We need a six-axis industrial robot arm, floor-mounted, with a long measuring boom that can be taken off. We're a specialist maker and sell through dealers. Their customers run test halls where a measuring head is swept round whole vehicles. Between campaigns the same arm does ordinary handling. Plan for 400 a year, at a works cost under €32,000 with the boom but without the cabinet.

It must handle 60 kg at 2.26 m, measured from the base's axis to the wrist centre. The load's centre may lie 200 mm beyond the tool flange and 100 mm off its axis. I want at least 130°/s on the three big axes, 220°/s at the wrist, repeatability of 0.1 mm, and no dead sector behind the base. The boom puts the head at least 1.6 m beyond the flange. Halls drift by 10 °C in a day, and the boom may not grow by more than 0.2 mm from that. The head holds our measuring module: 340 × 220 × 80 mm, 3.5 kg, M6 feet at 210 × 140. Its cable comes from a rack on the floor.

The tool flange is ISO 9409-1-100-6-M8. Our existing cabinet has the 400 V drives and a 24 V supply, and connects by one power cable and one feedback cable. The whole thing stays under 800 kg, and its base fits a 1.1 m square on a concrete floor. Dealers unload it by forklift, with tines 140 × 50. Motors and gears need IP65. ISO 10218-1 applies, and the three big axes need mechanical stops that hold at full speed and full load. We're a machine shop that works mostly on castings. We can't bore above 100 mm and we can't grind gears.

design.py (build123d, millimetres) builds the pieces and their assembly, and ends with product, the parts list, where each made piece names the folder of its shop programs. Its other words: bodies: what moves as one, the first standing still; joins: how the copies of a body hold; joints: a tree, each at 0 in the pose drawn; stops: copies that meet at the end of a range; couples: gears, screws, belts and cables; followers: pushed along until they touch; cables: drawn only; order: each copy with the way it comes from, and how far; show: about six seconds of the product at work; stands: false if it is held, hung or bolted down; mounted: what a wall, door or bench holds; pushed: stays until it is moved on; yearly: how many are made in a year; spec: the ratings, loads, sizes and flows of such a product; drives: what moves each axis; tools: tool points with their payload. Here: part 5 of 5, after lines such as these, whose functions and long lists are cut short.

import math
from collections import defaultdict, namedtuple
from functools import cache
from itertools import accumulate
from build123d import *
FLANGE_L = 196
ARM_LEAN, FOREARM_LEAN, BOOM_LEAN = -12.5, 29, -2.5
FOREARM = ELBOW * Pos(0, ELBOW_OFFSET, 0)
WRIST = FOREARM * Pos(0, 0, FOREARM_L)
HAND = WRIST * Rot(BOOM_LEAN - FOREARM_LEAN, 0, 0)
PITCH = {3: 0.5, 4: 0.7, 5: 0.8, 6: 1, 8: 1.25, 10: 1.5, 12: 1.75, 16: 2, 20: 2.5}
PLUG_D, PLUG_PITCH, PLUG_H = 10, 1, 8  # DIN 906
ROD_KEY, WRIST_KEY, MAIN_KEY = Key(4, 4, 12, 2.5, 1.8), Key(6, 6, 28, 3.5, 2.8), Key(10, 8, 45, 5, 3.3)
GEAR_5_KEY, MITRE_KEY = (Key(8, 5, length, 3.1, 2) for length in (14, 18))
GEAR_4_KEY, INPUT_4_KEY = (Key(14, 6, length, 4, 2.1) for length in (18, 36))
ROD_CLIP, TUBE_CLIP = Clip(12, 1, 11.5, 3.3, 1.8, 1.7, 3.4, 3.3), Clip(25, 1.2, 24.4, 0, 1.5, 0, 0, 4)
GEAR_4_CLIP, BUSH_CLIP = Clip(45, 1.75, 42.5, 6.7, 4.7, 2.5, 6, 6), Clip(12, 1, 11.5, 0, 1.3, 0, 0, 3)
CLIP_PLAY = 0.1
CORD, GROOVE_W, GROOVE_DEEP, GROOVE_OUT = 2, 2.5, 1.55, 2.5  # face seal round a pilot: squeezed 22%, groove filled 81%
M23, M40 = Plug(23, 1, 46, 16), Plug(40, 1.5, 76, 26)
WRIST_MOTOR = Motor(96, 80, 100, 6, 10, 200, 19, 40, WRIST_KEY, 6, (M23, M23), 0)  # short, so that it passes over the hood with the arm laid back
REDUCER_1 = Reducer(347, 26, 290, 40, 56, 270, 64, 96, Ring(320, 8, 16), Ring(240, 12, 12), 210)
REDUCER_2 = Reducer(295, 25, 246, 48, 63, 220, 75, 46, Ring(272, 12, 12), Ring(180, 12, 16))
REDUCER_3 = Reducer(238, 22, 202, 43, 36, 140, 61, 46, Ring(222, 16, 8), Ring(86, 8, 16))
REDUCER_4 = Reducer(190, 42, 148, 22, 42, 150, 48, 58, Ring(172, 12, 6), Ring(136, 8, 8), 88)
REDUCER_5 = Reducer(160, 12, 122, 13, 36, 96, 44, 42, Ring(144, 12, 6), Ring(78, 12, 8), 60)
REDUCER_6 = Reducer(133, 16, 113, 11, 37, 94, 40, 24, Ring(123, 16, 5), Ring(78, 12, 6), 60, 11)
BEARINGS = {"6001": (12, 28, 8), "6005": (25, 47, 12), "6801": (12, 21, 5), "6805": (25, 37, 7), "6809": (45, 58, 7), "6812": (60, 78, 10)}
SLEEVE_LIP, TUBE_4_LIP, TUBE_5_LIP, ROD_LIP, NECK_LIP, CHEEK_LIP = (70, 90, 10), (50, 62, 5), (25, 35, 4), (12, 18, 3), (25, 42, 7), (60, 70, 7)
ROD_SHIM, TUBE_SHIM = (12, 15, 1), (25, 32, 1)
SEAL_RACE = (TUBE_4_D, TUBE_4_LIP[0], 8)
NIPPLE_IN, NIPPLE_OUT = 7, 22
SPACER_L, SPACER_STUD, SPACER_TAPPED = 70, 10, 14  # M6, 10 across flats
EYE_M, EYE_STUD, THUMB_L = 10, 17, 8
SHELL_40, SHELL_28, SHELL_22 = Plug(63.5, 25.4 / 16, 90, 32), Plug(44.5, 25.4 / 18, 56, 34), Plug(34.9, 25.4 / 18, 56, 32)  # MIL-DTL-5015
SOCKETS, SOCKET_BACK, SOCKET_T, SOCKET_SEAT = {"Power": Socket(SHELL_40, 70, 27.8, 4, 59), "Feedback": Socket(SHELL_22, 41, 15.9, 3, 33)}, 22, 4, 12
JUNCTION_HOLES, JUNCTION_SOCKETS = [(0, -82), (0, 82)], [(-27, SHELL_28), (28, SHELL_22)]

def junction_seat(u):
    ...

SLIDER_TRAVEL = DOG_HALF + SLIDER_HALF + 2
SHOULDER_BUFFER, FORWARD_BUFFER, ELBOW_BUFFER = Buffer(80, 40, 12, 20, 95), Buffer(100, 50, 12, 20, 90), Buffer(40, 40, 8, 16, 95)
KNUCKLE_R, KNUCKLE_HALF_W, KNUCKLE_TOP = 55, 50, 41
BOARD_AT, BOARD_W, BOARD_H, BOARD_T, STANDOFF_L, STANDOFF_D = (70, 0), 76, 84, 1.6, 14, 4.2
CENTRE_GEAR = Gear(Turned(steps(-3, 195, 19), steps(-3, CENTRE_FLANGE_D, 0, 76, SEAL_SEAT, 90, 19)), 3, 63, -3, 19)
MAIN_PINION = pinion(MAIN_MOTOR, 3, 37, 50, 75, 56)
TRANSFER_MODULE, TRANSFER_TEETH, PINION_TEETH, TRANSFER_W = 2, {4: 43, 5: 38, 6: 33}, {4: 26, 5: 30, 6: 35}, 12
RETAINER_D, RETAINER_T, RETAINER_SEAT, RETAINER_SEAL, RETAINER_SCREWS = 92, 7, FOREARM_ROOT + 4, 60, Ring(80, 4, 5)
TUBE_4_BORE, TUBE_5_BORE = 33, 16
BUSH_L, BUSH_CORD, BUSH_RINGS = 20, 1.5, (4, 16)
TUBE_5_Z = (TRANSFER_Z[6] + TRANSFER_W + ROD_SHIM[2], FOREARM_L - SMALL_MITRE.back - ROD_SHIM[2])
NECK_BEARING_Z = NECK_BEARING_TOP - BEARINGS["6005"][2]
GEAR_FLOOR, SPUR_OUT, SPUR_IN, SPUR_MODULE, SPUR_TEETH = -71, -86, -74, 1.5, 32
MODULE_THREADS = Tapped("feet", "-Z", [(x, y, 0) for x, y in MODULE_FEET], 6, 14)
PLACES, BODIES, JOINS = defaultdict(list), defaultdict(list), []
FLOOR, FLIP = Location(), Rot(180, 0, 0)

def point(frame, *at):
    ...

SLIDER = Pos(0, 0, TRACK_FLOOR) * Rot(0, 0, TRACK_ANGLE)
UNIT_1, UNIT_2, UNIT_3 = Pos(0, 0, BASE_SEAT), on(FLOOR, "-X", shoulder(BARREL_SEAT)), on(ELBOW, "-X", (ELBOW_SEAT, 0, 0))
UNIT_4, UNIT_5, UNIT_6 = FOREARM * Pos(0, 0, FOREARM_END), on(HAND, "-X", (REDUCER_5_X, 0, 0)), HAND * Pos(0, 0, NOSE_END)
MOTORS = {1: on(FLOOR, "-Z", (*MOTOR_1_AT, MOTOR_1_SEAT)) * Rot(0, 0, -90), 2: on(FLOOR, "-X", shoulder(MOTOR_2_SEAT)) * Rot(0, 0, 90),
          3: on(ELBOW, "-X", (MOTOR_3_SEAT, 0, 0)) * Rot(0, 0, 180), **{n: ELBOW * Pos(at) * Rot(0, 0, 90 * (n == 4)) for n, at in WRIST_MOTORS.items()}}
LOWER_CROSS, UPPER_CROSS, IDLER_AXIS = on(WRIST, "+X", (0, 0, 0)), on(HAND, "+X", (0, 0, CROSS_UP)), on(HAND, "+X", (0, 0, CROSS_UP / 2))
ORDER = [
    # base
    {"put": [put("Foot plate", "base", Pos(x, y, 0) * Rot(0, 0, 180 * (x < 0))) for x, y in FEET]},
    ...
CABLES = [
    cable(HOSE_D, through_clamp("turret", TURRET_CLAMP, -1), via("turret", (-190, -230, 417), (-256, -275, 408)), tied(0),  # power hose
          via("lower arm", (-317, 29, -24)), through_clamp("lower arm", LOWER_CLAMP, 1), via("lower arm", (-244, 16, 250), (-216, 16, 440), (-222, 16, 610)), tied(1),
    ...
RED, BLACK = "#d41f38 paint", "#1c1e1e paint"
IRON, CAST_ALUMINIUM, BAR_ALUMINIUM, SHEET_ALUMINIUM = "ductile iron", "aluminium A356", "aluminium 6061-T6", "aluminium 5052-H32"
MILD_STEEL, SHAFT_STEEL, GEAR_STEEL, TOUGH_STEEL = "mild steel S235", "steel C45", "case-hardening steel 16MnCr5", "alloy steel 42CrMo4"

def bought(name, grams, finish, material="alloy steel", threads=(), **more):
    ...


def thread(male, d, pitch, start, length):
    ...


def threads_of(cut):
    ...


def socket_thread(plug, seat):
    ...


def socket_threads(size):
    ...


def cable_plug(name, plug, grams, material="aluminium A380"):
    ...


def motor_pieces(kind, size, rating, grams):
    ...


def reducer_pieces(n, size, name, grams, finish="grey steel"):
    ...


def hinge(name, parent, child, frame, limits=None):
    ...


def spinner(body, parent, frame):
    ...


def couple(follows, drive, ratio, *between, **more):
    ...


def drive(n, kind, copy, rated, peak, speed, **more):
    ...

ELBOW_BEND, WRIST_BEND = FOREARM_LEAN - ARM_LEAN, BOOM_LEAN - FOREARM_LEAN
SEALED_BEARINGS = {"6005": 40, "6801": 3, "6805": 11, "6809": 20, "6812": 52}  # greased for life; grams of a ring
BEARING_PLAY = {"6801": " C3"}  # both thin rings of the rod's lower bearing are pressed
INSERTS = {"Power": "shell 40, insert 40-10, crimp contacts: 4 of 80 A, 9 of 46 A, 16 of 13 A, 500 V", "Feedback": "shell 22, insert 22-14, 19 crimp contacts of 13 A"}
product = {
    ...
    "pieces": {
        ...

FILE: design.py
        **motor_pieces("Wrist", WRIST_MOTOR, "1.4 kW, 4.5 N m at 3000 rpm, 6000 rpm at most", (5000, 1500)),
        **reducer_pieces(1, REDUCER_1, "hollow cycloidal reducer, flange 347, 81 to 1, 1960 N m, with main bearings for 8820 N m, 17640 in an emergency stop, "
                                       "and lip seals at its output and, underneath, on carrier and input", (12000, 38000, 3200)),
        **reducer_pieces(2, REDUCER_2, "cycloidal reducer, flange 295, 156 to 1, 3724 N m, with main bearings", (11500, 32000, 800)),
        **reducer_pieces(3, REDUCER_3, "cycloidal reducer, flange 238, 156 to 1, 1600 N m, with main bearings", (10800, 10500, 800), RED),
        **reducer_pieces(4, REDUCER_4, "hollow strain wave reducer 45, greased for life, with lip seals at both ends and keyed input, 80 to 1, 313 N m, crossed roller bearing for 797 N m", (3400, 4200, 700), BLACK),
        **reducer_pieces(5, REDUCER_5, "sealed compact cycloidal reducer, flange 160, 80 to 1, 340 N m, with main bearings", (2500, 2000, 600), RED),
        **reducer_pieces(6, REDUCER_6, "compact cycloidal reducer, flange 133, 62 long, 81 to 1, 245 N m, with input shaft, output lip seal and main bearings for 784 N m, 1568 momentary",
                         (1400, 2400, 200), RED),
        "Large mitre gear": bought("mitre gear module 2, 28 teeth, hardened, bore 25 with keyway 8", 210, "ground steel"),
        "Small mitre gear": bought("mitre gear module 1.5, 24 teeth, hardened, bore 12 with keyway 4", 55, "ground steel"),
        **{f"Bearing {number} {part}": bought(f"sealed ball bearing {number.replace('-', '/')}-2RS{BEARING_PLAY.get(number, '')}", SEALED_BEARINGS[number], "ground steel", "bearing steel") if number in SEALED_BEARINGS
           else {"bought": f"BEARING {number}"} for number in BEARINGS for part in ("outer", "inner")},
        **{name: {"bought": "ISO4762 " + name.split()[-1]} for name in PLACES if name.startswith("Screw")},
        **{name: {"bought": "ISO7380 " + name.split()[-1]} for name in PLACES if name.startswith("Button screw")},
        **{name: {"bought": f"ORING {int(name.split()[-1]) + 2 * GROOVE_OUT - CORD:g}x{CORD}"} for name in PLACES if name.startswith("O-ring")},
        **{f"Key {k.w}x{k.h}x{k.length}": bought(f"parallel key DIN6885 A {k.w} x {k.h} x {k.length}", round(k.w * k.h * k.length * 0.0073, 1), "bright steel", SHAFT_STEEL)
           for k in (ROD_KEY, WRIST_KEY, MAIN_KEY, GEAR_5_KEY, MITRE_KEY, GEAR_4_KEY, INPUT_4_KEY)},
        **{f"Circlip {c.d}": bought(f"{kind} {c.d} x {c.thick}, groove {c.groove} x {c.thick + CLIP_PLAY:g}", grams, "blackened steel", "spring steel", flexible=True)
           for c, kind, grams in ((ROD_CLIP, "shaft circlip DIN 471", 0.5), (GEAR_4_CLIP, "shaft circlip DIN 471", 7.5), (TUBE_CLIP, "shaft snap ring SW", 1.1))},
        "Bush snap ring": bought("shaft snap ring SW 12 x 1, groove 11.5 x 1.1", 0.4, "blackened steel", "spring steel", flexible=True),
        "Bush O-ring": {"bought": f"ORING {TUBE_5_BORE - 2 * BUSH_CORD:g}x{BUSH_CORD}"},
        **{f"Shim {d}x{outside}x{t}": bought(f"ground spacer ring {d} x {outside} x {t}", round((outside ** 2 - d ** 2) * t * 0.0062, 1), "ground steel")
           for d, outside, t in (ROD_SHIM, TUBE_SHIM)},
        "Seal race": bought("hardened inner ring {} x {} x {}, ground without lead".format(*SEAL_RACE), 23, "ground steel", "bearing steel"),
        "End washer M6": bought("large washer ISO7094 M6", 5, "zinc steel", MILD_STEEL),
        "End washer M12": bought("shaft end washer 13 x 37 x 5", 37, "zinc steel", MILD_STEEL),
        "Lock washer": bought("serrated lock washer DIN6798 M6", 0.4, "zinc steel", "spring steel"),
        "Earth lug": bought("bare crimp ring terminal M6, 4-6 mm2", 1.9, "tin", "copper"),
        "Hood sleeve": bought("flanged compression limiter M6, 8 x 3", 1, "zinc steel", MILD_STEEL),
        "Cover seal": bought("O-ring NBR 70 of 2 mm cord, 435 round, laid in its groove", 1.7, "black rubber", "rubber NBR"),
        "Board seal": bought("O-ring NBR 70, 104 x 2, laid in its groove", 1.3, "black rubber", "rubber NBR"),
        "Grommet": bought("push-in sealing grommet M16 for cables of 5 to 9 and walls of 1 to 4, IP67", 1.8, "black rubber", "rubber NBR"),
        **{name: {"bought": "ISO2338 " + name.split()[-1]} for name in PLACES if name.startswith("Dowel")},
        "Diamond pin": bought("hardened diamond locating pin 8 x 16, shank p6, head g6", 5.7, "ground steel"),
        "Washer M8": {"bought": "ISO7089 M8"},
        "Drain nipple": bought("straight push-in fitting for 10 mm hose, M10x1 taper", 20, "nickel", "brass C360", [thread(True, PLUG_D, PLUG_PITCH, (0, 0, 2), -NIPPLE_IN - 2)]),
        "Spacer": bought(f"hexagon spacer M6 x {SPACER_L}, male and female", 46, "zinc steel", MILD_STEEL,
                         [thread(True, 6, PITCH[6], (0, 0, 0), -SPACER_STUD), thread(False, 6, PITCH[6], (0, 0, SPACER_L), -SPACER_TAPPED)]),
        "Eye bolt": bought("lifting eye bolt DIN580 M10", 110, "zinc steel", MILD_STEEL, [thread(True, EYE_M, PITCH[EYE_M], (0, 0, 0), -EYE_STUD)]),
        "Thumb screw": bought("knurled thumb screw DIN464 M4 x 8", 8, "nickel", MILD_STEEL, [thread(True, 4, PITCH[4], (0, 0, 0), -THUMB_L)]),
        "Standoff": {"bought": f"STANDOFF M3x{STANDOFF_L}"},
        "Clinch nut": {"bought": "CLINCH M4"},
        "Shaft seal": bought("rotary shaft seal 70 x 90 x 10, FKM", 55, "black rubber", "rubber FKM"),
        **{"Shaft seal {}x{}x{}".format(*size): bought("rotary shaft seal {} x {} x {}, FKM, for 0.3 bar".format(*size), grams, "black rubber", "rubber FKM")
           for size, grams in ((TUBE_4_LIP, 11), (TUBE_5_LIP, 4), (ROD_LIP, 1), (NECK_LIP, 13), (CHEEK_LIP, 16))},
        "Carrier cap": bought("sealing end cap 47 x 7, NBR on steel", 14, "black rubber", MILD_STEEL),
        "Wrist cap": bought("sealing end cap 62 x 7, NBR on steel", 24, "black rubber", MILD_STEEL),
        "Grease plug": bought("taper screw plug DIN906 M10x1 with sealing coat", 3.9, "blackened steel", MILD_STEEL, [thread(True, PLUG_D, PLUG_PITCH, (0, 0, 0), -PLUG_H)]),
        **{name: bought(f"stop buffer of solid polyurethane, {b.shore} Shore A, {b.d} x {b.high}, on a steel plate with M{b.m} stud", grams, finish, "polyurethane rubber", [thread(True, b.m, PITCH[b.m], (0, 0, 0), -b.stud)])
           for name, b, grams, finish in (("Shoulder buffer", SHOULDER_BUFFER, 370, "black rubber"), ("Forward buffer", FORWARD_BUFFER, 680, "#8c1826 plastic"),
                                          ("Elbow buffer", ELBOW_BUFFER, 85, "black rubber"))},
        "Motor plug M23": cable_plug("keyed M23 cable plug, 28 A, or coded for feedback", M23, 110, "brass C360"),
        "Motor plug M40": cable_plug("keyed M40 power plug, 70 A", M40, 380, "brass C360"),
        **{f"{name} socket": bought("keyed flange socket, " + INSERTS[name], grams, "nickel", "aluminium A380", socket_threads(SOCKETS[name]))
           for name, grams in (("Power", 260), ("Feedback", 70))},
        **{f"{name} plug": cable_plug("keyed cable plug with cord grip, " + INSERTS[name], SOCKETS[name].plug, grams) for name, grams in (("Power", 480), ("Feedback", 120))},
        "Arm power plug": cable_plug("keyed cable plug with cord grip, shell 28, insert 28-11, crimp contacts: 4 of 23 A, 18 of 13 A, 500 V", SHELL_28, 190),
        "Junction box": bought("breakout box 150 x 110 x 60, IP65, with a screen between power and feedback, sockets 28-11 and 22-14 and eight M16 glands", 1150, BLACK, "aluminium A380",
                               [socket_thread(plug, junction_seat(u)) for u, plug in JUNCTION_SOCKETS]),
        "Hose clamp": bought("twin hose clamp DIN3015 for 28 mm, with steel cover plate", 100, "black plastic", "PP"),
        "Hose clip": bought("P-clip 20 mm for M8", 16, "zinc steel", MILD_STEEL),
        "Lead grip": bought("split cable clamp frame with strain relief grommets for ten leads", 110, "black plastic", "PA6"),
        "Forearm tie": bought("cable tie 7.6 x 450", 5, "black plastic", "PA6", flexible=True),
        "Boom tie": bought("cable tie 7.6 x 400", 5, "black plastic", "PA6", flexible=True),
        "Hose tie": bought("cable tie 7.6 x 200", 2, "#e6e4dc plastic", "PA6", flexible=True),
        "Lower boom tube": bought("roll-wrapped carbon tube 100 x 3, cut to length", 1260, "#38383c plastic", "carbon fibre epoxy"),
        "Upper boom tube": bought("roll-wrapped carbon tube 65 x 2.5, cut to length", 600, "#38383c plastic", "carbon fibre epoxy"),
        "Measuring module": bought("measuring module 24 V 20 W with three ports", 3500, "aluminium", BAR_ALUMINIUM, threads_of(MODULE_THREADS)),
    },
    "bodies": BODIES,
    # Pressed gears and bearing rings also get retaining compound, which holds at the loose end of their fits; a join has one word
    "joins": JOINS,
    # The ranges are the bare robot's. While the tool hose and tool cable are fitted, the controller keeps axes 4 and 6 within half a turn,
    # and axis 1 from -60 to 30 degrees, where the trailing hose stays between the fork hoops
    # Axis 2 is zeroed by a blade in its notches, the others by a 6 mm pin through both links; at axes 4 and 6 it passes a hole in the reducer's case.
    "joints": [
        hinge("axis 1", "base", "turret", UNIT_1, [-180, 180]),
        hinge("axis 2", "turret", "lower arm", UNIT_2 * FLIP, [-60 - ARM_LEAN, 125 - ARM_LEAN]),
        hinge("axis 3", "lower arm", "elbow", UNIT_3 * FLIP, [-ELBOW_BEND, 165 - ELBOW_BEND]),
        hinge("axis 4", "elbow", "wrist", UNIT_4, [-2700, 2700]),
        hinge("axis 5", "wrist", "hand", LOWER_CROSS, [-123 - WRIST_BEND, 123 - WRIST_BEND]),
        hinge("axis 6", "hand", "flange", UNIT_6, [-2700, 2700]),
        hinge("stop slider", "base", "stop slider", SLIDER, [-SLIDER_TRAVEL, SLIDER_TRAVEL]),
        spinner("input 1", "turret", UNIT_1),
        *[spinner(f"rotor {n}", "turret" if n < 3 else "elbow", frame) for n, frame in MOTORS.items()],
        spinner("shaft 4", "elbow", FOREARM * Pos(0, 0, RETAINER_SEAT)),
        spinner("shaft 5", "wrist", WRIST * Pos(0, 0, NECK_BEARING_Z)),
        spinner("shaft 6", "wrist", FOREARM * Pos(0, 0, TUBE_5_Z[1])),
        spinner("input 5", "wrist", UNIT_5),
        spinner("lower cross shaft", "wrist", LOWER_CROSS * Pos(0, 0, -KNUCKLE_HALF_W)),
        spinner("idler", "hand", IDLER_AXIS * Pos(0, 0, SPUR_IN)),
        spinner("upper cross shaft", "hand", UPPER_CROSS * Pos(0, 0, -KNUCKLE_HALF_W)),
        spinner("input 6", "hand", UNIT_6),
    ],
    "followers": [{"joint": "stop slider", "between": ["Stop slider-1", "Turret-1"], "pushed": True}],
    "stops": [{"joint": "stop slider", "at": at, "between": ["Stop slider-1", f"Crush tube-{k}"]} for k, at in ((1, -SLIDER_TRAVEL), (2, SLIDER_TRAVEL))],
    # Shafts 5 and 6 are also carried round by axis 4, and the lower cross shaft by axis 5; motors 5 and 6 add these turns, but a couple has one drive
    "couples": [
        couple("input 1", "axis 1", 80, "Reducer 1 input-1", "Reducer 1 carrier-1", unit=True),  # 81 turns against the base
        couple("rotor 1", "input 1", CENTRE_GEAR.teeth / MAIN_PINION.teeth, "Main pinion-1", "Centre gear-1"),
        couple("rotor 2", "axis 2", -156, "Reducer 2 input-1", "Reducer 2 carrier-1", unit=True),
        couple("rotor 3", "axis 3", 156, "Reducer 3 input-1", "Reducer 3 carrier-1", unit=True),
        couple("shaft 4", "axis 4", -80, "Reducer 4 input-1", "Reducer 4 carrier-1", unit=True),
        couple("input 5", "axis 5", 80, "Reducer 5 input-1", "Reducer 5 case-1", unit=True),
        couple("shaft 5", "input 5", -1, "Large mitre gear-1", "Large mitre gear-2"),
        couple("input 6", "axis 6", 81, "Reducer 6 input-1", "Reducer 6 carrier-1", unit=True),
        couple("upper cross shaft", "input 6", 1, "Small mitre gear-3", "Small mitre gear-4"),
        couple("idler", "upper cross shaft", -1, "Idler gear-1", "Cheek gear-2"),
        couple("lower cross shaft", "idler", -1, "Cheek gear-1", "Idler gear-1"),
        couple("shaft 6", "lower cross shaft", -1, "Small mitre gear-1", "Small mitre gear-2"),
        *[couple(f"rotor {n}", f"shaft {n}", -TRANSFER_TEETH[n] / PINION_TEETH[n], f"Wrist pinion {n}-1", f"Transfer gear {n}-1") for n in (4, 5, 6)],
    ],
    # Rated: no more than the reducer's rating and what the motor gives through it (efficiency 0.7 to 0.85). Peak: the drive's current limit.
    # Motor 6 turns with axis 4 as well as with axis 5
    "drives": [drive(1, "Main", 1, 1960, 4900, 170), drive(2, "Main", 2, 3700, 7400, 150), drive(3, "Elbow", 1, 1600, 3200, 165),
               drive(4, "Wrist", 1, 310, 700, 265), drive(5, "Wrist", 2, 340, 680, 250, **{"with": "axis 4"}), drive(6, "Wrist", 3, 118, 300, 340, **{"with": "axis 5"})],
    # The level boom tilts reducer 6 with 164 N m. From its load data the controller limits the acceleration of all six axes together, to 400 N m there and 560 at reducer 4.
    # Without that limit, in the worst pose, all drives at their rated torque (as in a stop on the brakes) give 880 N m, and axis 2 at its peak 1360: under the momentary rating.
    # The boom and its head are part of these 60 kg, not added to them
    "tools": [{"on": "Tool flange-1", "at": point(HAND, 0, 0, FLANGE_L), "payload_kg": 60}],
    # Rails, all from the cabinet, which holds their breakers and each drive's overload trip; its two-channel stop circuit cuts the drives and drops the brakes:
    #   400 V three-phase from one drive for each motor, rated / peak: 19 / 37 A for motors 1 and 2 (4 mm2, contacts of 46 A or more),
    #     10 / 18 A for 3 (1.5 mm2, 23 A or more) and 4 / 9 A for 4 to 6 (1.5 mm2, 13 A or more).
    #   24 V brakes, one output each, 1.1 A at most, in the motors' power leads.
    #   Protective earth, 6 mm2, to its own screws on the connector plate and in the lower arm. Serrated washers bond the plate to the base; the motors' leads earth turret and elbow.
    #   24 V 0.5 A to the encoder board, which makes 5 V 1 A for the six encoders and passes on their RS-485 pairs; each encoder reads its motor's thermistor.
    #   24 V 1 A and data for the measuring module, from its own rack through the tool cable, which runs in the tool hose as far as the elbow; the thin cable carries its probe signal.
    # Ten torsion-rated leads cross axis 1 bare, gripped on both sides of it. Their plugs go in by the connector window and up the sleeve one by one, the largest first; the sockets stay below.
    # Those of motors 1 and 2 end in the turret. The rest run on in two slit hoses, which are clamped on both sides of axes 2 and 3
    # and end in plugs on the junction box, whose sockets take the leads of motors 3 to 6 without terminals.
    # The four leads of the board carry their grommets, and their plugs pass the cover's holes endwise; thread locker closes the bores of the standoffs.
    "cables": CABLES,
    "order": ORDER,
    "show": [{"move": {"axis 1": -60, "axis 2": 30, "axis 3": 15, "axis 5": 35}, "seconds": 1.5},
             {"move": {"axis 1": 30, "axis 4": 40, "axis 6": 90}, "seconds": 2.5},
             {"move": {"axis 1": -25, "axis 2": -15, "axis 3": 85, "axis 4": -30, "axis 5": -20, "axis 6": -90}, "seconds": 1.8},
             {"move": {f"axis {n}": 0 for n in range(1, 7)}, "seconds": 1.5}],
    "stands": False,
    "mounted": [f"Foot plate-{k}" for k in range(1, 5)],
    "spec": {"grams": 697000, "volts": 400, "mates": [["Tool flange-1", "PCD 100"]]},
}
